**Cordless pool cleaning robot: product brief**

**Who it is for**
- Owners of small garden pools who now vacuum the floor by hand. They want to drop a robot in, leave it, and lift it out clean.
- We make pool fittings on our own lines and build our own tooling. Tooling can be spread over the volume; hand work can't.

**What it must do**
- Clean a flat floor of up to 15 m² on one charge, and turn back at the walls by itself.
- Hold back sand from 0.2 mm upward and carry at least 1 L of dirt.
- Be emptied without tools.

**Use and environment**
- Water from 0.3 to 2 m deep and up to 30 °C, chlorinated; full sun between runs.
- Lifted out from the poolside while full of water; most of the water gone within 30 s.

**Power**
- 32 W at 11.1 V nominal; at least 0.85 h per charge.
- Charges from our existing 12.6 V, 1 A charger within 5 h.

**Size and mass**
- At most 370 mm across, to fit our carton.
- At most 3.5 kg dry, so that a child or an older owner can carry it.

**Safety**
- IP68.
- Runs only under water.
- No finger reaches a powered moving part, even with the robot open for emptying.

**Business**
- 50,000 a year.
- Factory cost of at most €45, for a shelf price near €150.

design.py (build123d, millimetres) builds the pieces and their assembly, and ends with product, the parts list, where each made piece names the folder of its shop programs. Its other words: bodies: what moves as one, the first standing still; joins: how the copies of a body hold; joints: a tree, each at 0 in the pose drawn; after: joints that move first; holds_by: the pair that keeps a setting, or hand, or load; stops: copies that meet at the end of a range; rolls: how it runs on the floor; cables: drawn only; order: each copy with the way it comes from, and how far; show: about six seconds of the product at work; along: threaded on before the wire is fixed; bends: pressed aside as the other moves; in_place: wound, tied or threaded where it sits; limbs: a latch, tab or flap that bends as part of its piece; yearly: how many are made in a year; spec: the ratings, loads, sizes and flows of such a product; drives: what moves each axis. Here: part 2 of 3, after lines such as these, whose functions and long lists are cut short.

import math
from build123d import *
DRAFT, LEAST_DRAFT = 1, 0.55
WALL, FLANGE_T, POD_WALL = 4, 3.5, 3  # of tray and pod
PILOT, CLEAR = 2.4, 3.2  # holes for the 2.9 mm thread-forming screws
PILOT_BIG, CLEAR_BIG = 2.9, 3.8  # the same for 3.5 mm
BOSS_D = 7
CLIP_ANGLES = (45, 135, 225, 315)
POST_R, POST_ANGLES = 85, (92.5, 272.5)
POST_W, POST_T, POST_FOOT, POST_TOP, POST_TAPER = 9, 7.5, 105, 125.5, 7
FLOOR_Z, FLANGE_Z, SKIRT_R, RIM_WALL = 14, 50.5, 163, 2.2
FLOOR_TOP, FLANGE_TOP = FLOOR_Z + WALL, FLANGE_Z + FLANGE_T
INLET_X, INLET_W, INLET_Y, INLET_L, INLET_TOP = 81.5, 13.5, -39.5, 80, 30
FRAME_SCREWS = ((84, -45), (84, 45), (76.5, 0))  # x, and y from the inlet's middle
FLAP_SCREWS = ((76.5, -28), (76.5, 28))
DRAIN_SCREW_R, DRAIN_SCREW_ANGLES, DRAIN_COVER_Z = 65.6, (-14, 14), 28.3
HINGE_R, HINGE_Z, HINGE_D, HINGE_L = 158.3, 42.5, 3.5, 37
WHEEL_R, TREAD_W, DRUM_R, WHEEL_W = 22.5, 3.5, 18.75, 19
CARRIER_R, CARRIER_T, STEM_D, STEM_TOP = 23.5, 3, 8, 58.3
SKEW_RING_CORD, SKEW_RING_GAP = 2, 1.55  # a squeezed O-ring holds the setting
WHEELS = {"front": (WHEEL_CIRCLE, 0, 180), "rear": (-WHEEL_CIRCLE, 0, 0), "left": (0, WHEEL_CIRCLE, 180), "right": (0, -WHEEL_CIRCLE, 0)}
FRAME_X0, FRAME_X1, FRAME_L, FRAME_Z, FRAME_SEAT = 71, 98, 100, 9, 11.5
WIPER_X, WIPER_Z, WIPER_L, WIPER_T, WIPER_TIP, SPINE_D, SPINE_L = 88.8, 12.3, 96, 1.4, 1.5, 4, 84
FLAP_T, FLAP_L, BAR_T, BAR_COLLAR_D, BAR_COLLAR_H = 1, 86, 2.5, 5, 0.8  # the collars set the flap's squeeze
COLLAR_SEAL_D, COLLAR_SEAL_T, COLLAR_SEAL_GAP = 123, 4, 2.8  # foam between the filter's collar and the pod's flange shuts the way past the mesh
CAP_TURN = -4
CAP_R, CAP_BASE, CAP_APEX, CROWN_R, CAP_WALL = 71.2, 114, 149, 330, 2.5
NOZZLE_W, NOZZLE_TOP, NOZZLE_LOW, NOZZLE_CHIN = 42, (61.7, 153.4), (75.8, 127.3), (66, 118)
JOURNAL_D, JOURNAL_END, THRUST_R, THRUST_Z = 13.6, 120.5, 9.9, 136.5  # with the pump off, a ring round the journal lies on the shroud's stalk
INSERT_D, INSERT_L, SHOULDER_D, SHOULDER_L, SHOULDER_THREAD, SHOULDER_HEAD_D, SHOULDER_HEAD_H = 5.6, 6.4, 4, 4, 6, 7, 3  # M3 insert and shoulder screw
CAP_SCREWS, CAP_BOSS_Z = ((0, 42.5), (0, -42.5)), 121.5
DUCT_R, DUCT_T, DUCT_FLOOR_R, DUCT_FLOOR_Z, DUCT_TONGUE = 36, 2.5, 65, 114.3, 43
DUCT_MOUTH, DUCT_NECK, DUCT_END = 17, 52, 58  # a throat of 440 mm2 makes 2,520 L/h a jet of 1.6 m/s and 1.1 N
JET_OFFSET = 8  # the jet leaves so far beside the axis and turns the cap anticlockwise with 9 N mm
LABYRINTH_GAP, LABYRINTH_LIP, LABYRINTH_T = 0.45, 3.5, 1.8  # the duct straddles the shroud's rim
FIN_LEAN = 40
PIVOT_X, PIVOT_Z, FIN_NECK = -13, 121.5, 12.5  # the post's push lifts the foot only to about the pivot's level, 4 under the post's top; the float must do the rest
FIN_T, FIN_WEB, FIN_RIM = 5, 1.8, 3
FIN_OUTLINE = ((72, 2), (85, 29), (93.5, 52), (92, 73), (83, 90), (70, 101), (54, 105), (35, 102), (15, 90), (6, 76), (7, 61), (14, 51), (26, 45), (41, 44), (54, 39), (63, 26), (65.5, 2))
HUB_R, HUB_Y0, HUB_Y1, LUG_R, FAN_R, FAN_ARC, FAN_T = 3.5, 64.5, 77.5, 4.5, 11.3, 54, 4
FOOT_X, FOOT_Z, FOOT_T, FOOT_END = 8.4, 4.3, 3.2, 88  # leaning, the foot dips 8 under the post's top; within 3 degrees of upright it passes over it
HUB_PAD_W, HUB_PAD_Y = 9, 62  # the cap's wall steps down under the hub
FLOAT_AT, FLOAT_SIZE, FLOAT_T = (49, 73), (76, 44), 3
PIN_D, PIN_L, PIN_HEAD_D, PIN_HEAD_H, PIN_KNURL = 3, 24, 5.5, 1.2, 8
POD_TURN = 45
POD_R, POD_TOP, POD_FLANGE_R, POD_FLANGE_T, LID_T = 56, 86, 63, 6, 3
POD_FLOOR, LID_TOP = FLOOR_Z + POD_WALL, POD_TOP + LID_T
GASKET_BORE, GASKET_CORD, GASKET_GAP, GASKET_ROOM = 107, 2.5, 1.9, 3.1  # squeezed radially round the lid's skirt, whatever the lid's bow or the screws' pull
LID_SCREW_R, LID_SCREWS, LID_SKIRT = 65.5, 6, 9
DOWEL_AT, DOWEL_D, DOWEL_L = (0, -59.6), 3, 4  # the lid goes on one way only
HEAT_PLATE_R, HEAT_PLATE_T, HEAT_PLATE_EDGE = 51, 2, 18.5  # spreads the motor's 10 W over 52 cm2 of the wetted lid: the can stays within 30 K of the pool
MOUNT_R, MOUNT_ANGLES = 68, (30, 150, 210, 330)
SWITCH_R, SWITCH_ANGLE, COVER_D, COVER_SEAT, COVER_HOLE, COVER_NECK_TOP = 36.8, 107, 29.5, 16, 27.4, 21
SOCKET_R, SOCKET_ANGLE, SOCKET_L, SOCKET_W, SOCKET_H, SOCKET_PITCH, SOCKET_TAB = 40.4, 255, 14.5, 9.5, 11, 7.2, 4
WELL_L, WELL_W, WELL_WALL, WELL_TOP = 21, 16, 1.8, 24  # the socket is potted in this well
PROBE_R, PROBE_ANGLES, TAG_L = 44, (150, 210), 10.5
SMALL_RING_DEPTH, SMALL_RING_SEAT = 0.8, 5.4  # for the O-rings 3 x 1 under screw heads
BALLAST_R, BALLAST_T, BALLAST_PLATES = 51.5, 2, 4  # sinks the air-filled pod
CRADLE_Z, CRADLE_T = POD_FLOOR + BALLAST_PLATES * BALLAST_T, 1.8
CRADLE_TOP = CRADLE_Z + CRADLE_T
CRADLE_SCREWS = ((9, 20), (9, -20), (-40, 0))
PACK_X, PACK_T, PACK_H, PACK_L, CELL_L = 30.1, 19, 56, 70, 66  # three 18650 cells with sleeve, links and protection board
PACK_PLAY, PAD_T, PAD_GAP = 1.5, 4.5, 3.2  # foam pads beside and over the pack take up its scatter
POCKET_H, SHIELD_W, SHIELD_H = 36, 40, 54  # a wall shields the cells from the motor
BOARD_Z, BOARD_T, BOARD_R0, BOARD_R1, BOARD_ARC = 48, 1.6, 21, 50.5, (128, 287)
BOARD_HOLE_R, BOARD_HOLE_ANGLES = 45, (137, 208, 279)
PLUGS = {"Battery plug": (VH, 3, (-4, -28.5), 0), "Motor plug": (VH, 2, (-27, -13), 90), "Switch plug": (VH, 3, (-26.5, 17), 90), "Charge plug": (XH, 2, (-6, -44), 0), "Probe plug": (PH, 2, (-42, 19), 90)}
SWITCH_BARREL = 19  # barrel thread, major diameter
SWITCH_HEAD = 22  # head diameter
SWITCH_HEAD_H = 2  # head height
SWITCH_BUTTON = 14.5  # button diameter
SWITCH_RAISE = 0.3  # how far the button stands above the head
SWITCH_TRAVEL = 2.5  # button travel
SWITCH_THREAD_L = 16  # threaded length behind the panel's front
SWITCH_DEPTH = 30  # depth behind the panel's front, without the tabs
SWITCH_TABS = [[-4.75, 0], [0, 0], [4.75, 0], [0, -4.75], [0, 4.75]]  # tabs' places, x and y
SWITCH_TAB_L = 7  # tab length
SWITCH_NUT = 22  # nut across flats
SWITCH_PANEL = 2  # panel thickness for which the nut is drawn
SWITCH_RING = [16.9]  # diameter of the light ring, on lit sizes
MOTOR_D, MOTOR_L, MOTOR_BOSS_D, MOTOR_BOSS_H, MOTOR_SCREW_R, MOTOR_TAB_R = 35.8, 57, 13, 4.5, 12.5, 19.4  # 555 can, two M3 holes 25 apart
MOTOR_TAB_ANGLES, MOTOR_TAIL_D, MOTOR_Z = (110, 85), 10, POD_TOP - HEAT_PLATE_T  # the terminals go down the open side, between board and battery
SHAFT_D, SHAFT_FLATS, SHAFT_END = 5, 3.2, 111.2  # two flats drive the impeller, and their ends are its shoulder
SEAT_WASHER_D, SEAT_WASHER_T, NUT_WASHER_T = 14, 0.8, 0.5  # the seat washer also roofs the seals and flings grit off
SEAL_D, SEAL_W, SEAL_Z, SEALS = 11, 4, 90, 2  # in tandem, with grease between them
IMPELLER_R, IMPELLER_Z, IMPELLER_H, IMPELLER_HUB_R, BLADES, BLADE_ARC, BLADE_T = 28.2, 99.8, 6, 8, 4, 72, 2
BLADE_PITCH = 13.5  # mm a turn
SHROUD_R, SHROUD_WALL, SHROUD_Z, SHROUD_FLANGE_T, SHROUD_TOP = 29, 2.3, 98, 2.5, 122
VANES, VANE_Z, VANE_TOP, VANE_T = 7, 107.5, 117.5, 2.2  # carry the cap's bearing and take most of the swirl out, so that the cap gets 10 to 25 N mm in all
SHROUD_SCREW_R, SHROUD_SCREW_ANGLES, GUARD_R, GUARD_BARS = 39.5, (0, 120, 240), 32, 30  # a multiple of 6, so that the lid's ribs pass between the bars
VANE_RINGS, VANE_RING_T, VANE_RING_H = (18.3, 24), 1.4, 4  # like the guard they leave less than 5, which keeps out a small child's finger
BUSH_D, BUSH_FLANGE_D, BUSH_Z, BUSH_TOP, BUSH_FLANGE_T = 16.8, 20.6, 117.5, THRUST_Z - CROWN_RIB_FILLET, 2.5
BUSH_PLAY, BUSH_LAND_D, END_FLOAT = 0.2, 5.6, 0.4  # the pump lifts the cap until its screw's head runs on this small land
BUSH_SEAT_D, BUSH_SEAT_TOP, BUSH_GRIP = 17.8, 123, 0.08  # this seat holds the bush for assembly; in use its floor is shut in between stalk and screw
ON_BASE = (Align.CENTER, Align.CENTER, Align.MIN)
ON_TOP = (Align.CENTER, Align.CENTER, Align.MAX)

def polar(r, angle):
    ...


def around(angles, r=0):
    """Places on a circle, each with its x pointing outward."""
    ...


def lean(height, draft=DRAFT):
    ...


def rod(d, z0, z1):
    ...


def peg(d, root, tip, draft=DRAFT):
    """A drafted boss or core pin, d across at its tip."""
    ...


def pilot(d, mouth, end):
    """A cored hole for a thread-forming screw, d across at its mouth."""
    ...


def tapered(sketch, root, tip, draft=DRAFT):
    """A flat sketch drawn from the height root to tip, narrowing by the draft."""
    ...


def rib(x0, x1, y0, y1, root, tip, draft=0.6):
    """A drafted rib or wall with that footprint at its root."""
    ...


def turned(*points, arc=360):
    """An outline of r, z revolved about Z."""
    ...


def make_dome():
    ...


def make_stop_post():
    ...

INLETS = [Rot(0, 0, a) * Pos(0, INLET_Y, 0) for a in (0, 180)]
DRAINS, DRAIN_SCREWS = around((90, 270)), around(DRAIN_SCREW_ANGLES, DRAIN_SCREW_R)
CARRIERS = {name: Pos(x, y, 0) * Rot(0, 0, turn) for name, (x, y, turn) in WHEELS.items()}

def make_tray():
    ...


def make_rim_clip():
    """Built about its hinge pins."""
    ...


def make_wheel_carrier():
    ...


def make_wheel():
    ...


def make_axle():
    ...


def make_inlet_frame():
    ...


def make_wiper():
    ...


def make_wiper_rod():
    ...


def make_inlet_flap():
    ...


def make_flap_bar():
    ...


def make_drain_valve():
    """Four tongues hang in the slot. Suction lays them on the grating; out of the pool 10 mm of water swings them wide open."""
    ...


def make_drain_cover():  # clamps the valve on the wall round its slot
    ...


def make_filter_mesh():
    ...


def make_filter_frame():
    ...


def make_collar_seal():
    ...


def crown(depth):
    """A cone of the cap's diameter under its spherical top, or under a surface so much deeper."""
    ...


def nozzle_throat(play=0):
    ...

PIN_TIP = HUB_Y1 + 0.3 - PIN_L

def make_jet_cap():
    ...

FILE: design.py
def duct_plan(inset, length):
    with BuildSketch() as plan:
        Circle(DUCT_R - inset)
        right, left = JET_OFFSET - DUCT_MOUTH / 2 + inset, JET_OFFSET + DUCT_MOUTH / 2 - inset
        Polygon(polar(DUCT_R - inset, -42), (DUCT_NECK - inset / 2, right), (length, right), (length, left), (DUCT_NECK, left), polar(DUCT_R - inset, 62), align=None)
    return plan.sketch


def make_cap_duct():  # the cap's floor, with the wall that leads the water to the nozzle
    top, high = DUCT_FLOOR_Z + DUCT_T, NOZZLE_TOP[1]
    inner, outer, roof, lip = SHROUD_R + 0.1 - LABYRINTH_GAP, SHROUD_R + SHROUD_WALL + LABYRINTH_GAP, SHROUD_TOP + 0.5, SHROUD_TOP - LABYRINTH_LIP
    with BuildPart() as wall:
        add(tapered(duct_plan(0, DUCT_END), top, high, LEAST_DRAFT))
        add(tapered(duct_plan(DUCT_T - 0.7, DUCT_END + 5), high, top - 1, LEAST_DRAFT), mode=Mode.SUBTRACT)
        add(crown(CAP_WALL + 0.05) + nozzle_throat(0.05), mode=Mode.INTERSECT)
    with BuildPart() as duct:
        with BuildSketch(Plane.XY.offset(DUCT_FLOOR_Z)):
            Circle(CAP_R - CAP_WALL - 0.4)
            Rectangle(CAP_R, DUCT_TONGUE, align=(Align.MIN, Align.CENTER), mode=Mode.INTERSECT)
            Circle(DUCT_FLOOR_R)
            Circle(outer + 1, mode=Mode.SUBTRACT)
            with Locations((PIVOT_X, HUB_PAD_Y - 0.5)):
                RectangleRounded(HUB_PAD_W + 2, HUB_PAD_W, 1, align=(Align.CENTER, Align.MIN), mode=Mode.SUBTRACT)
        extrude(amount=DUCT_T)
        add(turned((outer + 0.6, DUCT_FLOOR_Z), (DUCT_R - 1.2, DUCT_FLOOR_Z), (DUCT_R - 1.4, roof + LABYRINTH_T), (inner - LABYRINTH_T + 0.1, roof + LABYRINTH_T), (inner - LABYRINTH_T, lip),
                   (inner - 0.05, lip), (inner, roof), (outer, roof), (outer + 0.1, DUCT_FLOOR_Z + 0.5)))
        add(wall.part)
        with Locations(*CAP_SCREWS):
            add(peg(10, top, CAP_BOSS_Z))
            add(peg(6.4, DUCT_FLOOR_Z, CAP_BOSS_Z - DUCT_T), mode=Mode.SUBTRACT)
            add(rod(CLEAR, DUCT_FLOOR_Z, CAP_BOSS_Z), mode=Mode.SUBTRACT)
    return duct.part


def under_foot(outer):
    """The room beyond the hub's end, which a side core forms."""
    drop = lean(outer - HUB_Y1, LEAST_DRAFT)
    section = Face(Wire.make_polygon([(-FAN_R, HUB_Y1), (FOOT_X, HUB_Y1), (FOOT_X + drop, outer), (-FAN_R, outer)]))
    return Solid.extrude(Pos(0, 0, -HUB_R - 1) * section, (0, 0, HUB_R + FIN_NECK + FAN_R + 1.3))


def make_fin():
    """Built upright, about its pivot."""
    plane = Plane.YZ.shift_origin((0, 0, FIN_NECK))
    with BuildSketch(plane) as blade:
        with BuildLine():
            Spline(*FIN_OUTLINE)
            Line(FIN_OUTLINE[0], FIN_OUTLINE[-1])
        make_face()
    with BuildSketch(plane) as panel:
        edge = blade.sketch_local.edges().sort_by(SortBy.LENGTH)[-1]
        way = 1 if (edge @ 0).X > (edge @ 1).X else -1
        inner = [edge @ t + (edge % t).rotate(Axis.Z, 90 * way) * FIN_RIM for t in (0.03 + 0.94 * k / 24 for k in range(25))]
        with BuildLine():
            Spline(*inner)
            Line(inner[0], inner[-1])
        make_face()
    with BuildPart() as fan:
        with BuildSketch(Plane.XZ.offset(-HUB_Y1)):
            Circle(FAN_R)
            Polygon((0, 1.5), (0, 20), polar(20, 90 + FAN_ARC), align=None, mode=Mode.INTERSECT)
        extrude(amount=FAN_T)
        draft(fan.faces().sort_by(Axis.Y)[0], Plane.YZ.rotated((0, 0, 180)), DRAFT)
    with BuildPart() as fin:
        extrude(blade.sketch, FIN_T / 2, both=True)
        fillet([e for e in fin.edges() if e.length > 100], 1.2)
        for side in (1, -1):
            extrude(Pos(side * FIN_WEB / 2, 0, 0) * panel.sketch, FIN_T, dir=(side, 0, 0), mode=Mode.SUBTRACT)
        with Locations((0, 0, FIN_NECK)):
            add(fan.part)
            with Locations(Rot(-90, 0, 0)):
                add(turned((0, HUB_Y1 - FAN_T - 0.3), (LUG_R, HUB_Y1 - FAN_T), (LUG_R, HUB_Y1), (0, HUB_Y1)))
        with Locations((0, HUB_Y0 + 0.15, 0)):  # neck and hub
            Box(FIN_T, HUB_Y1 - HUB_Y0 - 0.15, FIN_NECK + 3, align=(Align.CENTER, Align.MIN, Align.MIN))
        with Locations(Rot(-90, 0, 0)):
            add(turned((0, HUB_Y0), (PIN_D - 0.6, HUB_Y0), (HUB_R, HUB_Y0 + 0.15), (HUB_R, HUB_Y1), (0, HUB_Y1)))
        with Locations(Rot(0, 90, 0)):  # the foot dips in front of a post while the fin leans
            add(rib(-FOOT_Z - FOOT_T, -FOOT_Z, HUB_Y1 - FAN_T, FOOT_END, 0, FOOT_X + FOOT_T))
        add(under_foot(FOOT_END + 1), mode=Mode.SUBTRACT)
        with Locations(Rot(-90, 0, 0)):
            add(peg(PIN_D + 0.2, HUB_Y1, HUB_Y0, LEAST_DRAFT), mode=Mode.SUBTRACT)
    return fin.part


def make_fin_float():
    with BuildPart() as pad:
        with BuildSketch():
            Ellipse(FLOAT_SIZE[0] / 2, FLOAT_SIZE[1] / 2)
        extrude(amount=FLOAT_T)
    return pad.part


def make_fin_pin():  # knurled at its tip
    with BuildPart() as pin:
        add(turned((0, 0), (PIN_D / 2 - 0.3, 0), (PIN_D / 2, 0.5), (PIN_D / 2, PIN_L), (PIN_HEAD_D / 2, PIN_L), (PIN_HEAD_D / 2, PIN_L + PIN_HEAD_H), (0, PIN_L + PIN_HEAD_H)))
        fillet(pin.edges().group_by(Axis.Z)[-1], 0.4)
    return pin.part


# ---------------------------------------------------------------- pump

def make_pump_shroud():
    outer, flange, shoulder = SHROUD_R + SHROUD_WALL, SHROUD_Z + SHROUD_FLANGE_T, BUSH_Z + BUSH_FLANGE_T
    stalk = BUSH_FLANGE_D / 2 + 0.5
    with BuildPart() as shroud:
        add(turned((SHROUD_R + 1, SHROUD_Z), (GUARD_R + 3, SHROUD_Z), (GUARD_R + 3, flange), (outer + 0.25, flange), (outer, SHROUD_TOP), (SHROUD_R + 0.15, SHROUD_TOP), (SHROUD_R, VANE_Z), (SHROUD_R + 0.2, SHROUD_Z + 0.8)))
        with BuildSketch(Plane.XY.offset(SHROUD_Z)):
            with Locations(around(SHROUD_SCREW_ANGLES, SHROUD_SCREW_R)):
                with Locations((-2, 0)):
                    SlotCenterToCenter(4, 9)
                Circle(CLEAR / 2, mode=Mode.SUBTRACT)
        extrude(amount=SHROUD_FLANGE_T)
        with PolarLocations(GUARD_R, GUARD_BARS, 180 / GUARD_BARS):  # finger guard
            add(rib(-1.5, 1.5, -1, 1, SHROUD_Z, LID_TOP + 0.5))
        with PolarLocations(0, VANES):
            add(rib(stalk + 0.5, SHROUD_R + 1, -VANE_T / 2, VANE_T / 2, VANE_Z, VANE_TOP))
        for r in VANE_RINGS:
            half, tip, top = VANE_RING_T / 2, VANE_RING_T / 2 - lean(VANE_RING_H), VANE_Z + VANE_RING_H
            add(turned((r - half, VANE_Z), (r + half, VANE_Z), (r + tip, top), (r - tip, top)))
        add(turned((stalk + 0.2, VANE_Z), (stalk + 2.5, VANE_Z), (stalk + 2.2, shoulder + 2), (BUSH_D / 2 + 2.7, shoulder + 4), (BUSH_D / 2 + 2.3, THRUST_Z),
                   (0, THRUST_Z), (0, BUSH_SEAT_TOP + 0.5), (BUSH_SEAT_D / 2, BUSH_SEAT_TOP + 0.5), (BUSH_SEAT_D / 2, shoulder), (stalk, shoulder)))
        add(peg(BUSH_D + 0.04, BUSH_Z, THRUST_Z, 0.8), mode=Mode.SUBTRACT)
    return shroud.part


def make_swivel_bush():
    floor = BUSH_Z + BUSH_FLANGE_T
    with BuildPart() as bush:
        add(peg(BUSH_FLANGE_D, BUSH_Z, floor, 2))
        add(rod(BUSH_SEAT_D + BUSH_GRIP, BUSH_Z, BUSH_SEAT_TOP))
        add(peg(BUSH_D, BUSH_Z, BUSH_TOP, 0.8))
        add(rod(BUSH_LAND_D, JOURNAL_END - SHOULDER_L + END_FLOAT, BUSH_Z))
        add(peg(JOURNAL_D + BUSH_PLAY, BUSH_TOP, floor, LEAST_DRAFT), mode=Mode.SUBTRACT)
        add(rod(SHOULDER_D + 0.3, BUSH_Z - 1, floor), mode=Mode.SUBTRACT)
        chamfer(bush.edges().group_by(Axis.Z)[-1], 0.3)
    return bush.part


def blade_sections(r0, r1, level=None):
    """Radial sections of one blade; with level, of all that lies between that height and its middle."""
    sections = []
    for k, thick in enumerate((0.45, 0.85, 1, 1, 1, 0.85, 0.45)):
        angle = BLADE_ARC * (k - 3) / 6
        z = IMPELLER_Z + IMPELLER_H / 2 - BLADE_PITCH * angle / 360
        z0, z1 = (z - thick * BLADE_T / 2, z + thick * BLADE_T / 2) if level is None else sorted((level, z))
        sections.append(Wire.make_polygon([(r0, 0, z0), (r1, 0, z0), (r1, 0, z1), (r0, 0, z1)]).rotate(Axis.Z, angle))
    return sections


def shaft_section(play):
    """The shaft's end between its two flats, or with play a hole for it."""
    with BuildSketch() as section:
        Circle(SHAFT_D / 2 + play)
        Rectangle(SHAFT_FLATS + 2 * play, 2 * SHAFT_D, mode=Mode.INTERSECT)
    return section.sketch


def make_seat_washer():
    with BuildPart() as washer:
        with BuildSketch():
            Circle(SEAT_WASHER_D / 2)
            add(shaft_section(0.02), mode=Mode.SUBTRACT)
        extrude(amount=SEAT_WASHER_T)
    return washer.part


def make_impeller():
    top = IMPELLER_Z + IMPELLER_H
    with BuildPart() as impeller:
        add(rod(2 * IMPELLER_HUB_R, IMPELLER_Z, top))
        with PolarLocations(0, BLADES):
            add(Solid.make_loft(blade_sections(IMPELLER_HUB_R - 0.8, IMPELLER_R)))
        add(turned((4.6, top), (4.7, IMPELLER_Z + 2.5), (6.1, IMPELLER_Z + 2.5), (6.2, top)), mode=Mode.SUBTRACT)
        with BuildSketch(Plane.XY.offset(IMPELLER_Z)):
            add(shaft_section(0.02))
        extrude(amount=IMPELLER_H, mode=Mode.SUBTRACT)
    return impeller.part


# ---------------------------------------------------------------- pod

AT_SWITCH, AT_SOCKET = around([SWITCH_ANGLE], SWITCH_R)[0], around([SOCKET_ANGLE], SOCKET_R)[0]
POD_MOUTH_R = POD_R - POD_WALL + lean(POD_TOP - POD_FLOOR)
SPIGOT_R = POD_MOUTH_R - 0.15
MOTOR_SCREWS = ((0, MOTOR_SCREW_R), (0, -MOTOR_SCREW_R))
PROBES = [polar(PROBE_R, a) for a in PROBE_ANGLES]
TAGS = [Pos(x, y) * Rot(0, 0, math.copysign(90, -y)) for x, y in PROBES]


def well(grow):
    with BuildSketch() as plan:
        RectangleRounded(WELL_W + 2 * grow, WELL_L + 2 * grow, 1 + grow)
    return tapered(plan.sketch, POD_FLOOR, WELL_TOP) if grow else tapered(plan.sketch, WELL_TOP, POD_FLOOR)


def make_pod_base():
    flange = POD_TOP - POD_FLANGE_T
    with BuildPart() as base:
        add(peg(2 * POD_R, POD_TOP, FLOOR_Z))
        fillet(base.edges().group_by(Axis.Z)[0], 1)
        add(peg(2 * POD_FLANGE_R, POD_TOP, flange))
        with PolarLocations(LID_SCREW_R, LID_SCREWS):
            add(peg(BOSS_D, POD_TOP, POD_TOP - 10))
            add(rib(-5, 0, -BOSS_D / 2 + 0.2, BOSS_D / 2 - 0.2, POD_TOP, POD_TOP - LID_T))
            add(pilot(PILOT, POD_TOP, POD_TOP - 8), mode=Mode.SUBTRACT)
        add(peg(2 * (POD_R - POD_WALL), POD_TOP, POD_FLOOR), mode=Mode.SUBTRACT)
        r, z = SPIGOT_R + GASKET_GAP, POD_TOP - GASKET_ROOM
        add(turned((0, z), (r, z), (r, POD_TOP - 0.8), (r + 0.35, POD_TOP), (0, POD_TOP)), mode=Mode.SUBTRACT)
        add(turned((r + 2.5, POD_TOP), (r + 2.6, z), (r + 4.6, z), (r + 4.7, POD_TOP)), mode=Mode.SUBTRACT)  # cores the flange, so that the gasket's seat doesn't sink
        with Locations(DOWEL_AT):
            add(peg(DOWEL_D + 0.2, POD_TOP, POD_TOP - DOWEL_L - 0.4), mode=Mode.SUBTRACT)
        with Locations(*CRADLE_SCREWS):
            add(peg(BOSS_D - 0.5, POD_FLOOR, CRADLE_Z))
            add(pilot(PILOT, CRADLE_Z, POD_FLOOR - 0.5), mode=Mode.SUBTRACT)
        with Locations(AT_SWITCH):
            add(peg(COVER_D + 4.5, POD_FLOOR, COVER_NECK_TOP))
            add(rod(COVER_D, FLOOR_Z, COVER_SEAT), mode=Mode.SUBTRACT)
            add(peg(COVER_HOLE, COVER_NECK_TOP, COVER_SEAT, LEAST_DRAFT), mode=Mode.SUBTRACT)
        with Locations(AT_SOCKET):
            add(well(WELL_WALL))
            add(well(0), mode=Mode.SUBTRACT)
            Box(SOCKET_W + 0.2, SOCKET_L + 0.2, 2 * CRADLE_Z, mode=Mode.SUBTRACT)
    return base.part


def make_socket_potting():
    with BuildPart() as resin:
        add(well(0))
        split(bisect_by=Plane.XY.offset(WELL_TOP - 0.5), keep=Keep.BOTTOM)
        with Locations((0, 0, FLOOR_Z)):
            add(make_charging_socket(), mode=Mode.SUBTRACT)
        Box(SOCKET_W, SOCKET_L, 2 * CRADLE_Z, mode=Mode.SUBTRACT)
    return resin.part


def make_pod_lid():
    pilot_top, tower, bore = MOTOR_Z + MOTOR_BOSS_H + 0.2, SEAL_Z + SEALS * SEAL_W + 0.3, SHAFT_D / 2 + 0.8
    with BuildPart() as lid:
        with BuildSketch(Plane.XY.offset(POD_TOP)):
            Circle(POD_FLANGE_R)
            with PolarLocations(LID_SCREW_R, LID_SCREWS):
                with Locations((-3, 0)):
                    SlotCenterToCenter(6, 9)
                Circle(CLEAR / 2, mode=Mode.SUBTRACT)
            with Locations(around(MOUNT_ANGLES, MOUNT_R)):
                with Locations((-5, 0)):
                    SlotCenterToCenter(10, 12)
                Circle(CLEAR_BIG / 2, mode=Mode.SUBTRACT)
        extrude(amount=LID_T)
        r, skirt = SPIGOT_R, POD_TOP - LID_SKIRT
        add(turned((r - 2.1, POD_TOP), (r - 1.9, skirt), (r - 0.8, skirt), (r - 0.1, skirt + 2), (r, POD_TOP)))
        with Locations(DOWEL_AT):
            add(peg(DOWEL_D, POD_TOP, POD_TOP - DOWEL_L))
            add(turned((1, POD_TOP - DOWEL_L - 0.1), (2, POD_TOP - DOWEL_L - 0.1), (2, POD_TOP - DOWEL_L + 0.9)), mode=Mode.SUBTRACT)
        add(turned((0, LID_TOP), (8.5, LID_TOP), (8.4, SEAL_Z + 0.5), (7.8, SEAL_Z + 1.5), (7.7, tower), (0, tower)))
        with PolarLocations(0, LID_SCREWS):
            add(rib(7, POD_FLANGE_R - 3, -1, 1, LID_TOP, LID_TOP + LID_T))
        add(turned((0, POD_TOP), (MOTOR_BOSS_D / 2 + 0.4, POD_TOP), (MOTOR_BOSS_D / 2 + 0.07, POD_TOP + 0.4), (MOTOR_BOSS_D / 2 + 0.07, pilot_top), (bore, pilot_top), (bore, SEAL_Z),
                   (SEAL_D / 2, SEAL_Z), (SEAL_D / 2, tower - 0.5), (SEAL_D / 2 + 0.3, tower), (0, tower)), mode=Mode.SUBTRACT)
        with Locations(*MOTOR_SCREWS, *PROBES):
            add(rod(CLEAR, POD_TOP, LID_TOP), mode=Mode.SUBTRACT)
            add(rod(SMALL_RING_SEAT, LID_TOP - SMALL_RING_DEPTH, LID_TOP), mode=Mode.SUBTRACT)
    return lid.part


def make_heat_plate():  # between the motor's face and the lid; it keeps clear of the cells and the probes
    with BuildPart() as plate:
        with BuildSketch() as plan:
            Circle(HEAT_PLATE_R)
            with Locations((HEAT_PLATE_EDGE, 0)):
                Rectangle(HEAT_PLATE_R, 2 * HEAT_PLATE_R, align=(Align.MIN, Align.CENTER), mode=Mode.SUBTRACT)
            with Locations([place * Pos(TAG_L - 15, 0) for place in TAGS]):
                SlotCenterToCenter(30, 10, mode=Mode.SUBTRACT)
            fillet([v for v in plan.vertices() if math.hypot(v.X, v.Y) > HEAT_PLATE_R - 0.1 and abs(v.Y) > 1], 2)
            Circle(MOTOR_BOSS_D / 2 + 0.15, mode=Mode.SUBTRACT)
            with Locations(*MOTOR_SCREWS):
                Circle(CLEAR / 2 + 0.1, mode=Mode.SUBTRACT)
        extrude(amount=HEAT_PLATE_T)
    return plate.part


BUTTON_Z = CRADLE_Z - SWITCH_HEAD_H - SWITCH_RAISE
COVER_BORE = COVER_HOLE - 3.6
COVER_T, PIP_GAP = 3, 0.5  # stiff enough that 0.4 bar doesn't work the switch


def make_switch_cover():
    face, rim, neck, bore = FLOOR_Z + 0.2, COVER_D / 2 - 0.1, COVER_HOLE / 2, COVER_BORE / 2
    with BuildPart() as cover:
        add(turned((0, face), (5, face), (5.6, face + 0.5), (6.2, face + 0.2), (9.8, face + 0.2), (10.4, face + 0.6), (11, face), (rim - 0.4, face), (rim, face + 0.4), (rim, COVER_SEAT),
                   (neck, COVER_SEAT), (neck, COVER_NECK_TOP), (neck + 0.7, COVER_NECK_TOP), (neck - 0.3, COVER_NECK_TOP + 1.5), (bore + 0.4, COVER_NECK_TOP + 1.5), (bore, COVER_NECK_TOP + 0.7),
                   (bore, face + COVER_T), (3.2, face + COVER_T), (2.8, BUTTON_Z - PIP_GAP), (0, BUTTON_Z - PIP_GAP)))
    return cover.part


BALLAST_HOLE, BALLAST_SWITCH_R, SOCKET_ROOM = BOSS_D + 0.2, COVER_D / 2 + 3, WELL_WALL + 0.5


def ballast_plan():
    with BuildSketch() as plan:
        Circle(BALLAST_R)
        with Locations(AT_SWITCH * Pos(15, 0)):
            SlotCenterToCenter(30, 2 * BALLAST_SWITCH_R, mode=Mode.SUBTRACT)
        with Locations(AT_SOCKET * Pos(-WELL_W / 2 - SOCKET_ROOM, 0)):
            RectangleRounded(30, WELL_L + 2 * SOCKET_ROOM, 2, align=(Align.MIN, Align.CENTER), mode=Mode.SUBTRACT)
        fillet([v for v in plan.vertices() if math.hypot(v.X, v.Y) > BALLAST_R - 0.1 and abs(v.Y) > 1], 2)
    return plan.sketch


def make_ballast_plate():
    with BuildPart() as plate:
        with BuildSketch():
            add(ballast_plan())
            with Locations(*CRADLE_SCREWS):
                Circle(BALLAST_HOLE / 2, mode=Mode.SUBTRACT)
            Circle(MOTOR_TAIL_D / 2 + 1, mode=Mode.SUBTRACT)
        extrude(amount=BALLAST_T)
    return plate.part


def make_cradle():  # clamps the ballast, and carries switch, battery and board
    near, far, end, high = PACK_X - PACK_T / 2, PACK_X + PACK_T / 2 + PAD_GAP, (PACK_L + PACK_PLAY) / 2, CRADLE_TOP + POCKET_H
    with BuildPart() as cradle:
        with BuildSketch(Plane.XY.offset(CRADLE_Z)):
            Circle(BALLAST_R + 0.7)
            Circle(MOTOR_TAIL_D / 2 + 0.5, mode=Mode.SUBTRACT)  # catches the motor's tail in a fall
            with Locations(AT_SOCKET):  # backs the socket against the plug's push, and lets its tabs through
                RectangleRounded(4, SOCKET_PITCH + 4, 1.5, mode=Mode.SUBTRACT)
            with Locations(*CRADLE_SCREWS):
                Circle(CLEAR / 2, mode=Mode.SUBTRACT)
        extrude(amount=CRADLE_T)
        add(rod(MOTOR_D + 1, CRADLE_TOP - 0.6, CRADLE_TOP), mode=Mode.SUBTRACT)
        add(rib(far - 0.25, far + 1.75, -25, 25, CRADLE_TOP, high, LEAST_DRAFT))
        add(rib(near - 2, near, -end - 2, end + 2, CRADLE_TOP, high, LEAST_DRAFT))
        add(rib(near - 2, near, -SHIELD_W / 2, SHIELD_W / 2, CRADLE_TOP, CRADLE_TOP + SHIELD_H, LEAST_DRAFT))
        for side in (-1, 1):
            add(rib(near - 2, PACK_X + 4, *sorted((side * end, side * (end + 2))), CRADLE_TOP, high, LEAST_DRAFT))
        with Locations(around(BOARD_HOLE_ANGLES, BOARD_HOLE_R)):
            add(peg(BOSS_D - 0.5, CRADLE_TOP, BOARD_Z))
            add(peg(3, CRADLE_Z, BOARD_Z - 10.5), mode=Mode.SUBTRACT)
            add(pilot(PILOT, BOARD_Z, BOARD_Z - 9), mode=Mode.SUBTRACT)
        with Locations(AT_SWITCH):  # the sleeve squeezes the cover's neck against the pod
            bore, sleeve, low = SWITCH_HEAD / 2 + 0.15, COVER_BORE / 2 + 0.4, POD_FLOOR + 0.3
            add(turned((bore, CRADLE_Z), (bore + 0.1, low), (sleeve - 0.45, low), (sleeve, low + 0.8), (sleeve + 0.07, CRADLE_Z)))
            add(rod(SWITCH_BARREL + 0.2, CRADLE_Z, CRADLE_TOP), mode=Mode.SUBTRACT)
    return cradle.part


def make_battery_pad():
    with BuildPart() as pad:
        with BuildSketch():
            RectangleRounded(12, 50, 2)
        extrude(amount=PAD_T)
    return pad.part


def plug_pins(name):
    """Where a connector's pins stand on the board, from pin 1 on."""
    (pitch, *_), count, at, turn = PLUGS[name]
    return [Vector(*at) + Vector(*polar(pitch * (k - (count - 1) / 2), turn)) for k in range(count)]


def make_control_board():
    with BuildPart() as board:
        with Locations(Rot(0, 0, BOARD_ARC[0])):
            add(turned((BOARD_R0, 0), (BOARD_R1, 0), (BOARD_R1, BOARD_T), (BOARD_R0, BOARD_T), arc=BOARD_ARC[1] - BOARD_ARC[0]))
        with Locations(around(BOARD_HOLE_ANGLES, BOARD_HOLE_R)):
            add(rod(CLEAR, 0, BOARD_T), mode=Mode.SUBTRACT)
        for name, (family, *_) in PLUGS.items():
            with Locations(*plug_pins(name)):
                add(rod(family[-1], 0, BOARD_T), mode=Mode.SUBTRACT)
    return board.part


# ---------------------------------------------------------------- bought units

def make_motor():
    with BuildPart() as motor:
        add(rod(MOTOR_D, 7 - MOTOR_L, 0))
        fillet(motor.edges().group_by(Axis.Z)[-1], 0.9)
        add(rod(MOTOR_D - 1, -MOTOR_L, 7 - MOTOR_L))  # brush cap
        add(rod(MOTOR_BOSS_D, 0, MOTOR_BOSS_H))  # the two bearings
        add(rod(MOTOR_TAIL_D, -MOTOR_L - 3, -MOTOR_L))
        add(rod(SHAFT_D + 0.04, -MOTOR_L, MOTOR_BOSS_H), mode=Mode.SUBTRACT)
        with Locations([place * Pos(0, 0, 3 - MOTOR_L) for place in around(MOTOR_TAB_ANGLES, MOTOR_TAB_R - 1)]):
            Box(5, 3.6, 0.4, align=ON_TOP)  # terminals
        with Locations(*MOTOR_SCREWS):
            add(rod(3, -6, 0), mode=Mode.SUBTRACT)
        with Locations((MOTOR_D / 2, 0, -12), (-MOTOR_D / 2, 0, -12)):
            Box(4, 12, 12, mode=Mode.SUBTRACT)  # cooling windows
    return motor.part


def make_motor_shaft():
    seat, thread, end = IMPELLER_Z - SEAT_WASHER_T - MOTOR_Z, IMPELLER_Z + IMPELLER_H - MOTOR_Z - 0.1, SHAFT_END - MOTOR_Z
    with BuildPart() as shaft:
        add(rod(SHAFT_D, 0.2 - MOTOR_L, seat))
        with BuildSketch(Plane.XY.offset(seat)):
            add(shaft_section(0))
        extrude(amount=thread - seat)
        add(turned((0, thread), (1.5, thread), (1.5, end - 0.3), (1.2, end), (0, end)))
    return shaft.part


def make_shaft_seal():
    r, out = SHAFT_D / 2, (SEAL_D + 0.25) / 2  # the rubber case is sold oversize
    with BuildPart() as seal:
        add(turned((out - 0.3, 0), (out, 0.5), (out, SEAL_W), (out - 0.9, SEAL_W), (out - 0.9, 1.2), (r + 1.4, 1.2), (r + 1.4, SEAL_W - 0.3), (r + 1, SEAL_W - 0.3), (r, 2.8), (r + 0.9, 1.2), (r + 1, 0)))
        with Locations((0, 0, 2.7)):
            Torus(r + 1.5, 0.35)  # garter spring
    return seal.part

def make_switch_body():
    with BuildPart() as body:
        with Locations((0, 0, SWITCH_HEAD_H / 2)):
            Cylinder(SWITCH_HEAD / 2, SWITCH_HEAD_H)
        chamfer(body.edges().sort_by(Axis.Z)[-1], 0.8)
        with Locations((0, 0, -SWITCH_THREAD_L / 2)):
            Cylinder(SWITCH_BARREL / 2, SWITCH_THREAD_L)
        with Locations((0, 0, -SWITCH_DEPTH / 2)):
            Cylinder(SWITCH_BARREL / 2 - 1, SWITCH_DEPTH)  # plastic switch block
        with Locations(*[(x, y, -SWITCH_DEPTH - SWITCH_TAB_L / 2) for x, y in SWITCH_TABS]):
            Box(0.5, 2.2 if SWITCH_BARREL < 14 else 2.8, SWITCH_TAB_L)
        with Locations(*[Location((x, y, -SWITCH_DEPTH - SWITCH_TAB_L + 2), (0, 90, 0)) for x, y in SWITCH_TABS]):
            Cylinder(0.6, 1, mode=Mode.SUBTRACT)
        for ring in SWITCH_RING:  # light ring round the button
            with Locations((0, 0, SWITCH_HEAD_H)):
                Cylinder(ring / 2, 0.5, mode=Mode.SUBTRACT)
        with Locations((0, 0, SWITCH_HEAD_H - 2.6 - SWITCH_TRAVEL)):
            Cylinder(SWITCH_BUTTON / 2 + 0.1, 9, align=(Align.CENTER, Align.CENTER, Align.MIN), mode=Mode.SUBTRACT)
    return body.part


def make_switch_button():
    with BuildPart() as button:
        with Locations((0, 0, SWITCH_HEAD_H - 2.5)):
            Cylinder(SWITCH_BUTTON / 2, 2.5 + SWITCH_RAISE, align=(Align.CENTER, Align.CENTER, Align.MIN))
        fillet(button.edges().sort_by(Axis.Z)[-1], 0.25)
    return button.part


def make_switch_nut():
    with BuildPart() as nut:
        with BuildSketch(Plane.XY.offset(-SWITCH_PANEL)):
            RegularPolygon(SWITCH_NUT / 2, 6, major_radius=False)
            Circle(SWITCH_BARREL / 2 + 0.04, mode=Mode.SUBTRACT)
        extrude(amount=-3)
    return nut.part


def make_charging_socket():
    pins = ((0, SOCKET_PITCH / 2), (0, -SOCKET_PITCH / 2))
    with BuildPart() as socket:
        Box(SOCKET_W, SOCKET_L, SOCKET_H, align=ON_BASE)
        with Locations((0, 0, POD_WALL)):
            Box(SOCKET_W + 4, SOCKET_L + 4, 2, align=ON_BASE)
        with BuildSketch():
            Rectangle(SOCKET_W - 1.6, SOCKET_L - 1.6)
            with Locations((SOCKET_W / 2 - 1, 0)):
                SlotOverall(5, 3, mode=Mode.SUBTRACT)  # key
        extrude(amount=8, mode=Mode.SUBTRACT)
        with Locations(*pins):
            add(rod(2.4, 1.5, 9))
            add(rod(1.2, SOCKET_H, SOCKET_H + SOCKET_TAB))
    return socket.part


def make_battery_pack():
    with BuildPart() as pack:
        with BuildSketch(Plane.XZ):  # three cells in a shrunk sleeve
            RectangleRounded(PACK_T, PACK_H, 6, align=(Align.CENTER, Align.MIN))
        extrude(amount=CELL_L / 2, both=True)
        with Locations((0, 0, PACK_H / 2)):  # protection board and nickel links over the ends
            Box(14, PACK_L, 50)
    return pack.part


def make_plug(name):
    """A keyed header with its plug in it."""
    (pitch, end, width, high, hole), count, _, _ = PLUGS[name]
    with BuildPart() as plug:
        Box(pitch * (count - 1) + 2 * end, width, 0.6 * high, align=ON_BASE)
        Box(pitch * (count - 1) + 2 * end - 1, width - 2, high, align=ON_BASE)
        with Locations((0, width / 2 - 1, 0)):
            Box(pitch, 2, 0.85 * high, align=ON_BASE)  # latch
        with GridLocations(pitch, 0, count, 1):
            add(rod(hole - 0.2, -BOARD_T - 1.5, 0))
    return plug.part


def make_solder_tag():
    with BuildPart() as tag:
        with BuildSketch():
            Circle(2.75)
            with Locations((TAG_L / 2, 0)):
                SlotCenterToCenter(TAG_L, 3)
            Circle(1.6, mode=Mode.SUBTRACT)
            with Locations((TAG_L, 0)):
                Circle(0.7, mode=Mode.SUBTRACT)
        extrude(amount=0.3)
    return tag.part


def make_screw(d, length):
    """A thread-forming screw; pan head with a cross recess."""
    head, high, tip = 1.89 * d, 0.83 * d, (0.1 * d, 0.8 * d)
    with BuildPart() as screw:
        add(turned((0, -length), (tip[0], -length), (d / 2, tip[1] - length), (d / 2, 0), (head / 2, 0), (head / 2, high), (0, high)))
        fillet(screw.edges().group_by(Axis.Z)[-1], 0.45 * high)
        with Locations((0, 0, high)):
            Box(d, 0.6, 0.5 * high, align=ON_TOP, mode=Mode.SUBTRACT)
            Box(0.6, d, 0.5 * high, align=ON_TOP, mode=Mode.SUBTRACT)
    return screw.part


def make_flange_screw(length):
    """ISO 7380-2, M3: the flange covers an O-ring."""
    with BuildPart() as screw:
        add(turned((0, -length), (1.15, -length), (1.5, 0.35 - length), (1.5, 0), (3.45, 0), (3.45, 0.7), (2.6, 0.7), (2.2, 1.3), (1.4, 1.65), (0, 1.65)))
        with BuildSketch(Plane.XY.offset(1.65)):
            RegularPolygon(1, 6, major_radius=False)
        extrude(amount=-1.05, mode=Mode.SUBTRACT)
    return screw.part


def make_insert():
    with BuildPart() as insert:
        add(pilot(INSERT_D, 0, -INSERT_L))
        add(rod(3, -INSERT_L, 0), mode=Mode.SUBTRACT)
    return insert.part


def make_shoulder_screw():
    """Its shoulder seats on z = 0; the M3 thread points to -z."""
    top = SHOULDER_L + SHOULDER_HEAD_H
    with BuildPart() as screw:
        add(turned((0, -SHOULDER_THREAD), (1.15, -SHOULDER_THREAD), (1.5, 0.35 - SHOULDER_THREAD), (1.5, 0), (0, 0)))
        add(rod(SHOULDER_D, 0, SHOULDER_L))
        add(rod(SHOULDER_HEAD_D, SHOULDER_L, top))
        with BuildSketch(Plane.XY.offset(top)):
            RegularPolygon(1, 6, major_radius=False)
        extrude(amount=-2, mode=Mode.SUBTRACT)
    return screw.part


def make_washer(bore, d, thick):
    with BuildPart() as washer:
        add(turned((bore / 2, 0), (d / 2, 0), (d / 2, thick), (bore / 2, thick)))
    return washer.part


def make_lock_nut():
    with BuildPart() as nut:
        with BuildSketch():
            RegularPolygon(2.75, 6, major_radius=False)
        extrude(amount=2.4)
        add(rod(5.2, 2.4, 4))
        add(rod(3, 0, 4), mode=Mode.SUBTRACT)
    return nut.part


def make_o_ring(bore, cord):
    with BuildPart() as ring:
        Torus((bore + cord) / 2, cord / 2)
    return ring.part


# ---------------------------------------------------------------- assembly

POD, CAP, OVER = Rot(0, 0, POD_TURN), Rot(0, 0, CAP_TURN), Rot(180, 0, 0)
PIVOT = CAP * Pos(PIVOT_X, 0, PIVOT_Z)
FIN = PIVOT * Rot(0, FIN_LEAN, 0)
CLIPS = [place * Pos(0, 0, HINGE_Z) for place in around(CLIP_ANGLES, HINGE_R)]
AXLES = [place * Pos(0, 0, WHEEL_R) * Rot(-90, 0, 0) for place in CARRIERS.values()]
BOARD_TOP = BOARD_Z + BOARD_T
PACK_TOP = CRADLE_TOP + PACK_H
WASHER_T, TAG_T = 1, 0.3
MOTOR_SCREW_L, PROBE_L = 8, 8


def up(z):
    return Pos(0, 0, z)


def plug_place(name):
    return POD * Pos(*PLUGS[name][2], BOARD_TOP) * Rot(0, 0, PLUGS[name][3])


if __name__ == "__main__":
    screw, short_screw, long_screw = make_screw(2.9, 9.5), make_screw(3.5, 9.5), make_screw(3.5, 13)
    post, clip, carrier, wheel, axle = make_stop_post(), make_rim_clip(), make_wheel_carrier(), make_wheel(), make_axle()
    frame, wiper, flap, bar, valve = make_inlet_frame(), make_wiper(), make_inlet_flap(), make_flap_bar(), make_drain_valve()
    ballast, tag, nut, small_ring = make_ballast_plate(), make_solder_tag(), make_lock_nut(), make_o_ring(3, 1)
    wiper_rod, drain_cover, seal, pad = make_wiper_rod(), make_drain_cover(), make_shaft_seal(), make_battery_pad()
    washer, skew_ring, motor_screw, probe = make_washer(4.3, 12, WASHER_T), make_o_ring(STEM_D, SKEW_RING_CORD), make_flange_screw(MOTOR_SCREW_L), make_flange_screw(PROBE_L)
    assembly = Compound(children=[
        up(0) * make_tray(),  # Tray-1
        up(0) * make_dome(),  # Dome-1
        *[place * post for place in around(POST_ANGLES, POST_R)],  # Stop post
        *[place * up(POST_FOOT - 2.5) * OVER * screw for place in around(POST_ANGLES, POST_R)],  # Post screw
        *[place * clip for place in CLIPS],  # Rim clip
        *[place * carrier for place in CARRIERS.values()],  # Wheel carrier
        *[place * wheel for place in AXLES],  # Wheel
        *[place * axle for place in AXLES],  # Axle
        *[place * up(STEM_TOP - SKEW_RING_GAP / 2) * skew_ring for place in CARRIERS.values()],  # Carrier ring
        *[place * up(STEM_TOP) * washer for place in CARRIERS.values()],  # Carrier washer
        *[place * up(STEM_TOP + WASHER_T) * short_screw for place in CARRIERS.values()],  # Carrier screw
        *[place * frame for place in INLETS],  # Inlet frame
        *[place * Pos(WIPER_X, 0, 0) * wiper for place in INLETS],  # Wiper
        *[place * Pos(WIPER_X, 0, 0) * wiper_rod for place in INLETS],  # Wiper rod
        *[place * Pos(x, y, FRAME_SEAT) * OVER * screw for place in INLETS for x, y in FRAME_SCREWS],  # Frame screw
        *[place * up(INLET_TOP) * flap for place in INLETS],  # Inlet flap
        *[place * up(INLET_TOP + BAR_COLLAR_H) * bar for place in INLETS],  # Flap bar
        *[place * Pos(x, y, INLET_TOP + BAR_COLLAR_H + BAR_T) * screw for place in INLETS for x, y in FLAP_SCREWS],  # Flap screw
        *[place * valve for place in DRAINS],  # Drain valve
        *[place * up(DRAIN_COVER_Z) * drain_cover for place in DRAINS],  # Drain cover
        *[place * at * up(DRAIN_COVER_Z + BAR_T) * screw for place in DRAINS for at in DRAIN_SCREWS],  # Drain screw
        up(FLANGE_TOP) * make_filter_frame(),  # Filter frame-1
        up(FLANGE_TOP) * make_filter_mesh(),  # Filter mesh-1
        CAP * make_jet_cap(),  # Jet cap-1
        CAP * make_cap_duct(),  # Cap duct-1
        *[CAP * Pos(x, y, CAP_BOSS_Z - DUCT_T) * OVER * screw for x, y in CAP_SCREWS],  # Duct screw
        FIN * make_fin(),  # Fin-1
        FIN * up(FIN_NECK) * Plane.YZ.location * Pos(*FLOAT_AT, FIN_WEB / 2) * make_fin_float(),  # Fin float-1
        PIVOT * Pos(0, PIN_TIP, 0) * Rot(-90, 0, 0) * make_fin_pin(),  # Fin pin-1
        up(0) * make_swivel_bush(),  # Swivel bush-1
        up(JOURNAL_END) * OVER * make_insert(),  # Swivel insert-1
        up(JOURNAL_END) * OVER * make_shoulder_screw(),  # Swivel screw-1
        POD * make_pump_shroud(),  # Pump shroud-1
        *[POD * place * up(SHROUD_Z) * OVER * screw for place in around(SHROUD_SCREW_ANGLES, SHROUD_SCREW_R)],  # Shroud screw
        POD * up(IMPELLER_Z - SEAT_WASHER_T) * make_seat_washer(),  # Seat washer-1
        POD * make_impeller(),  # Impeller-1
        POD * up(IMPELLER_Z + IMPELLER_H) * make_washer(3.2, 7, NUT_WASHER_T),  # Impeller washer-1
        POD * up(IMPELLER_Z + IMPELLER_H + NUT_WASHER_T) * nut,  # Impeller nut-1
        POD * make_pod_base(),  # Pod base-1
        POD * make_pod_lid(),  # Pod lid-1
        up(POD_TOP - GASKET_ROOM / 2) * make_o_ring(GASKET_BORE, GASKET_CORD),  # Pod gasket-1
        up(POD_TOP - POD_FLANGE_T - COLLAR_SEAL_T) * make_collar_seal(),  # Collar seal-1
        *[POD * place * up(LID_TOP) * screw for place in PolarLocations(LID_SCREW_R, LID_SCREWS)],  # Lid screw
        *[POD * place * up(POD_TOP) * OVER * long_screw for place in around(MOUNT_ANGLES, MOUNT_R)],  # Pod screw
        POD * up(MOTOR_Z) * make_heat_plate(),  # Heat plate-1
        POD * up(MOTOR_Z) * make_motor(),  # Motor-1
        POD * up(MOTOR_Z) * make_motor_shaft(),  # Motor shaft-1
        *[up(SEAL_Z + k * SEAL_W) * seal for k in range(SEALS)],  # Shaft seal
        *[POD * Pos(x, y, LID_TOP - SMALL_RING_DEPTH / 2) * small_ring for x, y in (*MOTOR_SCREWS, *PROBES)],  # Screw seal
        *[POD * Pos(x, y, LID_TOP) * motor_screw for x, y in MOTOR_SCREWS],  # Motor screw
        *[POD * Pos(x, y, LID_TOP) * probe for x, y in PROBES],  # Water probe
        *[POD * place * up(POD_TOP - TAG_T) * tag for place in TAGS],  # Probe tag
        *[POD * Pos(x, y, POD_TOP - TAG_T) * OVER * nut for x, y in PROBES],  # Probe nut
        POD * AT_SWITCH * make_switch_cover(),  # Switch cover-1
        POD * AT_SWITCH * up(CRADLE_Z) * OVER * make_switch_body(),  # Switch-1
        POD * AT_SWITCH * up(CRADLE_Z) * OVER * make_switch_button(),  # Switch button-1
        POD * AT_SWITCH * up(CRADLE_TOP - SWITCH_PANEL) * OVER * make_switch_nut(),  # Switch nut-1
        POD * AT_SOCKET * up(FLOOR_Z) * make_charging_socket(),  # Charging socket-1
        POD * AT_SOCKET * make_socket_potting(),  # Socket potting-1
        *[POD * up(POD_FLOOR + k * BALLAST_T) * ballast for k in range(BALLAST_PLATES)],  # Ballast plate
        POD * make_cradle(),  # Cradle-1
        *[POD * Pos(x, y, CRADLE_TOP) * screw for x, y in CRADLE_SCREWS],  # Cradle screw
        POD * Pos(PACK_X, 0, CRADLE_TOP) * make_battery_pack(),  # Battery pack-1
        POD * Pos(PACK_X, 0, PACK_TOP) * pad,  # Battery pad-1
        POD * Pos(PACK_X + PACK_T / 2, 0, CRADLE_TOP + PACK_H / 2) * Rot(0, 90, 0) * pad,  # Battery pad-2
        POD * up(BOARD_Z) * make_control_board(),  # Control board-1
        *[POD * place * up(BOARD_TOP) * screw for place in around(BOARD_HOLE_ANGLES, BOARD_HOLE_R)],  # Board screw
        plug_place("Battery plug") * make_plug("Battery plug"),  # Battery plug-1
        plug_place("Motor plug") * make_plug("Motor plug"),  # Motor plug-1
        plug_place("Switch plug") * make_plug("Switch plug"),  # Switch plug-1
        plug_place("Charge plug") * make_plug("Charge plug"),  # Charge plug-1
        plug_place("Probe plug") * make_plug("Probe plug"),  # Probe plug-1
    ])


# ---------------------------------------------------------------- product

UP, DOWN = [0, 0, 1], [0, 0, -1]
ORANGE, WHITE, BLACK = "#ee8a12 plastic", "#ececea plastic", "black plastic"
MOTOR = "brushed DC pump motor 555, 12 V, 32 W, 3500 rpm, side terminals, 5 mm shaft with two flats and M3 end"
SWITCH = "panel push button 19 mm, latching, flush, 5 A, lit 12 V"


def point(place, *xyz):
    return [round(v, 3) for v in (place * Pos(*xyz)).position]


def way(place, *xyz):
    return [round(v, 5) for v in (place * Pos(*xyz)).position - place.position]


def copies(name, count):
    return [f"{name}-{k + 1}" for k in range(count)]


def made(name, material, finish, **more):
    return {name: {"folder": name.lower().replace(" ", "_"), "material": material, "finish": finish, **more}}


def stainless(size, *names):
    return {name: {"bought": size, "material": "stainless steel 316", "finish": "stainless steel"} for name in names}


def flange_screw(name, length, more=""):
    return {name: {"bought": f"flanged button head screw ISO 7380-2 M3 x {length}, A4{more}", "material": "stainless steel 316", "finish": "stainless steel", "grams": 0.7,
                   "threads": [{"male": True, "d": 3, "pitch": 0.5, "from": [0, 0, 0], "to": [0, 0, -length]}]}}


def put(names, side, travel, **more):
    return {"put": [names] if isinstance(names, str) else names, "from": side, "travel": travel, **more}


def lead(d, colour, plug, pin, *rest):
    """A wire from a pin of a plug on the board, through points of the pod, each with its heading."""
    start = plug_pins(plug)[pin - 1]
    stations = [((start.X, start.Y, BOARD_TOP + PLUGS[plug][0][3]), UP), *rest]
    return {"d": d, "finish": f"{colour} plastic", "through": [["frame", point(POD, *at), way(POD, *heading)] for at, heading in stations]}


SWITCH_ENDS = [point(AT_SWITCH, x, y, CRADLE_Z + SWITCH_DEPTH + SWITCH_TAB_L) for x, y in SWITCH_TABS]
SOCKET_ENDS = [point(AT_SOCKET, 0, side * SOCKET_PITCH / 2, FLOOR_Z + SOCKET_H + SOCKET_TAB) for side in (-1, 1)]
PACK_FACE, PACK_LEAD_Z, MOTOR_TAB_Z = PACK_X - PACK_T / 2, PACK_TOP - PACK_T / 2, MOTOR_Z - MOTOR_L + 3
MOTOR_ENDS = [polar(MOTOR_TAB_R, a) for a in MOTOR_TAB_ANGLES]
POWER_WIRE, CHARGE_WIRE, SIGNAL_WIRE = 1.8, 1.6, 1  # 20, 22 and 26 AWG, to suit the crimp contacts of the VH, XH and PH plugs
FIN_RANGE = [-2 * FIN_LEAN, 0]

product = {
    "name": "Cordless pool cleaning robot",
    "yearly": 50000,
    "pieces": {
        **made("Tray", "ASA", ORANGE),
        **made("Dome", "ASA", WHITE),
        **made("Stop post", "acetal (POM)", WHITE),
        **made("Rim clip", "acetal (POM)", BLACK, flexible=True),
        **made("Wheel carrier", "acetal (POM)", BLACK),
        **made("Wheel", "acetal (POM)", BLACK),
        **made("Axle", "acetal (POM)", WHITE),
        **made("Inlet frame", "ASA", ORANGE),
        **made("Wiper", "rubber EPDM", "black rubber"),
        **made("Wiper rod", "stainless steel 316", "stainless steel"),
        **made("Inlet flap", "silicone", "#55531f rubber"),
        **made("Flap bar", "ASA", ORANGE),
        **made("Drain valve", "silicone", "#b4b4b4 rubber"),
        **made("Drain cover", "ASA", ORANGE),
        **made("Filter frame", "PP-GF30", BLACK),
        **made("Filter mesh", "fabric", "white fabric"),
        **made("Collar seal", "foam", "black foam"),  # closed cells, self-adhesive
        **made("Jet cap", "ASA", ORANGE),
        **made("Cap duct", "ASA", ORANGE),
        **made("Fin", "ASA", ORANGE),
        **made("Fin float", "foam", "black foam"),  # closed cells
        **made("Fin pin", "stainless steel 316", "stainless steel"),
        **made("Swivel bush", "acetal (POM)", WHITE),
        **made("Pump shroud", "PP-GF30", BLACK),
        **made("Seat washer", "stainless steel 316", "stainless steel"),
        **made("Impeller", "PP-GF30", "#d9cfa0 plastic"),
        **made("Pod base", "PC-ABS", ORANGE),
        **made("Pod lid", "PC-ABS", ORANGE),
        **made("Heat plate", "aluminium 5052-H32", "aluminium"),
        **made("Switch cover", "silicone", "#c4202c rubber"),
        **made("Ballast plate", "steel DC01", "zinc steel"),
        **made("Cradle", "PBT-GF30 V0", BLACK),
        **made("Battery pad", "foam", "black foam"),
        **made("Control board", "FR4", "green"),
        **stainless("TAPPING 2.9x9.5", "Post screw", "Frame screw", "Flap screw", "Drain screw", "Duct screw", "Shroud screw", "Lid screw", "Cradle screw", "Board screw"),
        **stainless("TAPPING 3.5x9.5", "Carrier screw"),
        **stainless("TAPPING 3.5x13", "Pod screw"),
        **stainless("large washer ISO7093 M4, 12 x 1, A4", "Carrier washer"),
        **stainless("ISO7089 M3", "Impeller washer"),
        "Swivel insert": {"bought": f"tapered, knurled heat-set insert M3, {INSERT_D} x {INSERT_L}, stainless", "material": "stainless steel 316", "finish": "stainless steel", "grams": 0.8,
                          "threads": [{"male": False, "d": 3, "pitch": 0.5, "from": [0, 0, 0], "to": [0, 0, -INSERT_L]}]},
        "Swivel screw": {"bought": f"socket shoulder screw {SHOULDER_D} x {SHOULDER_L}, M3, A4, with locking patch", "material": "stainless steel 316", "finish": "stainless steel", "grams": 1.5,
                         "threads": [{"male": True, "d": 3, "pitch": 0.5, "from": [0, 0, 0], "to": [0, 0, -SHOULDER_THREAD]}]},
        **flange_screw("Motor screw", MOTOR_SCREW_L, ", with locking patch"),
        **flange_screw("Water probe", PROBE_L),
        **stainless("ISO10511 M3", "Impeller nut", "Probe nut"),
        "Probe tag": {"bought": "solder tag M3, straight", "material": "brass, tinned", "finish": "tinned", "grams": 0.1},
        "Pod gasket": {"bought": f"ORING {GASKET_BORE}x{GASKET_CORD}", "material": "rubber NBR"},
        "Screw seal": {"bought": "ORING 3x1", "material": "rubber NBR"},
        "Carrier ring": {"bought": f"ORING {STEM_D}x{SKEW_RING_CORD}", "material": "rubber EPDM"},
        "Shaft seal": {"bought": f"rotary shaft seal {SHAFT_D} x {SEAL_D} x {SEAL_W}, NBR, stainless spring, greased", "material": "rubber NBR", "finish": "black rubber", "grams": 0.5},
        "Motor": {"bought": MOTOR, "material": "steel", "finish": "zinc steel", "grams": 230,
                  "threads": [{"male": False, "d": 3, "pitch": 0.5, "from": [x, y, 0], "to": [x, y, -3]} for x, y in MOTOR_SCREWS]},
        "Motor shaft": {"bought": MOTOR, "material": "stainless steel 316", "finish": "stainless steel", "grams": 12,
                        "threads": [{"male": True, "d": 3, "pitch": 0.5, "from": [0, 0, IMPELLER_Z + IMPELLER_H - MOTOR_Z - 0.1], "to": [0, 0, SHAFT_END - MOTOR_Z]}]},
        "Switch": {"bought": SWITCH, "material": "stainless steel 304", "finish": "stainless steel", "grams": 21.6,
                   "threads": [{"male": True, "d": SWITCH_BARREL, "pitch": 1, "from": [0, 0, 0], "to": [0, 0, -SWITCH_THREAD_L]}]},
        "Switch button": {"bought": SWITCH, "material": "stainless steel 304", "finish": "stainless steel", "grams": 3.6},
        "Switch nut": {"bought": SWITCH, "material": "nickel brass", "finish": "nickel", "grams": 4.2,
                       "threads": [{"male": False, "d": SWITCH_BARREL, "pitch": 1, "from": [0, 0, -SWITCH_PANEL], "to": [0, 0, -SWITCH_PANEL - 3]}]},
        "Charging socket": {"bought": "waterproof keyed charging socket, 2 pins, 12.6 V 2 A", "material": "PBT-GF30", "finish": BLACK, "grams": 3},
        "Socket potting": {"bought": "epoxy potting resin", "material": "epoxy resin", "finish": BLACK, "grams": 1.5},
        "Battery pack": {"bought": "lithium-ion battery pack 3 x 18650, 11.1 V 2600 mAh, with protection board and thermistor", "finish": "blue plastic", "grams": 150},
        "Battery plug": {"bought": "JST VH header and plug, 3 pins, 10 A", "material": "PA6", "finish": WHITE, "grams": 2},
        "Switch plug": {"bought": "JST VH header and plug, 3 pins, 10 A", "material": "PA6", "finish": "red plastic", "grams": 2},
        "Motor plug": {"bought": "JST VH header and plug, 2 pins, 10 A", "material": "PA6", "finish": WHITE, "grams": 1.4},
        "Charge plug": {"bought": "JST XH header and plug, 2 pins, 3 A", "material": "PA6", "finish": WHITE, "grams": 0.5},
        "Probe plug": {"bought": "JST PH header and plug, 2 pins, 2 A", "material": "PA6", "finish": WHITE, "grams": 0.3},
    },
    "bodies": {
        "frame": ["Tray-1"],
        "impeller": ["Impeller-1", "Motor shaft-1", "Seat washer-1", "Impeller washer-1", "Impeller nut-1"],
        "cap": ["Jet cap-1", "Cap duct-1", *copies("Duct screw", 2), "Fin pin-1", "Swivel insert-1", "Swivel screw-1"],
        "fin": ["Fin-1", "Fin float-1"],
        "button": ["Switch button-1"],
        **{f"{name} carrier": [f"{part}-{k}" for part in ("Wheel carrier", "Axle", "Carrier washer", "Carrier screw")] for k, name in ((1, "front"), (2, "rear"))},
        **{f"{name} wheel": [f"Wheel-{k}"] for k, name in enumerate(WHEELS, 1)},
        **{f"clip {k}": [f"Rim clip-{k}"] for k in range(1, 5)},
    },
    "joins": [
        *[[f"Axle-{k}", f"Wheel carrier-{k}", "snap"] for k in range(1, 5)],
        *[[f"Wiper-{k}", f"Wiper rod-{k}", "overmould"] for k in (1, 2)],
        ["Filter frame-1", "Filter mesh-1", "overmould"],
        ["Fin float-1", "Fin-1", "glue"],
        ["Fin pin-1", "Jet cap-1", "press"],
        ["Swivel bush-1", "Pump shroud-1", "press"],
        ["Swivel insert-1", "Jet cap-1", "press"],  # knurled, set in hot
        *[[seal, "Pod lid-1", "press"] for seal in copies("Shaft seal", SEALS)],
        ["Heat plate-1", "Pod lid-1", "glue"],  # heat-conducting adhesive
        ["Collar seal-1", "Pod base-1", "glue"],
        *[["Socket potting-1", other, "glue"] for other in ("Charging socket-1", "Pod base-1")],
        *[[pad, "Battery pack-1", "glue"] for pad in copies("Battery pad", 2)],
        *[[f"{plug}-1", "Control board-1", "solder"] for plug in PLUGS],
    ],
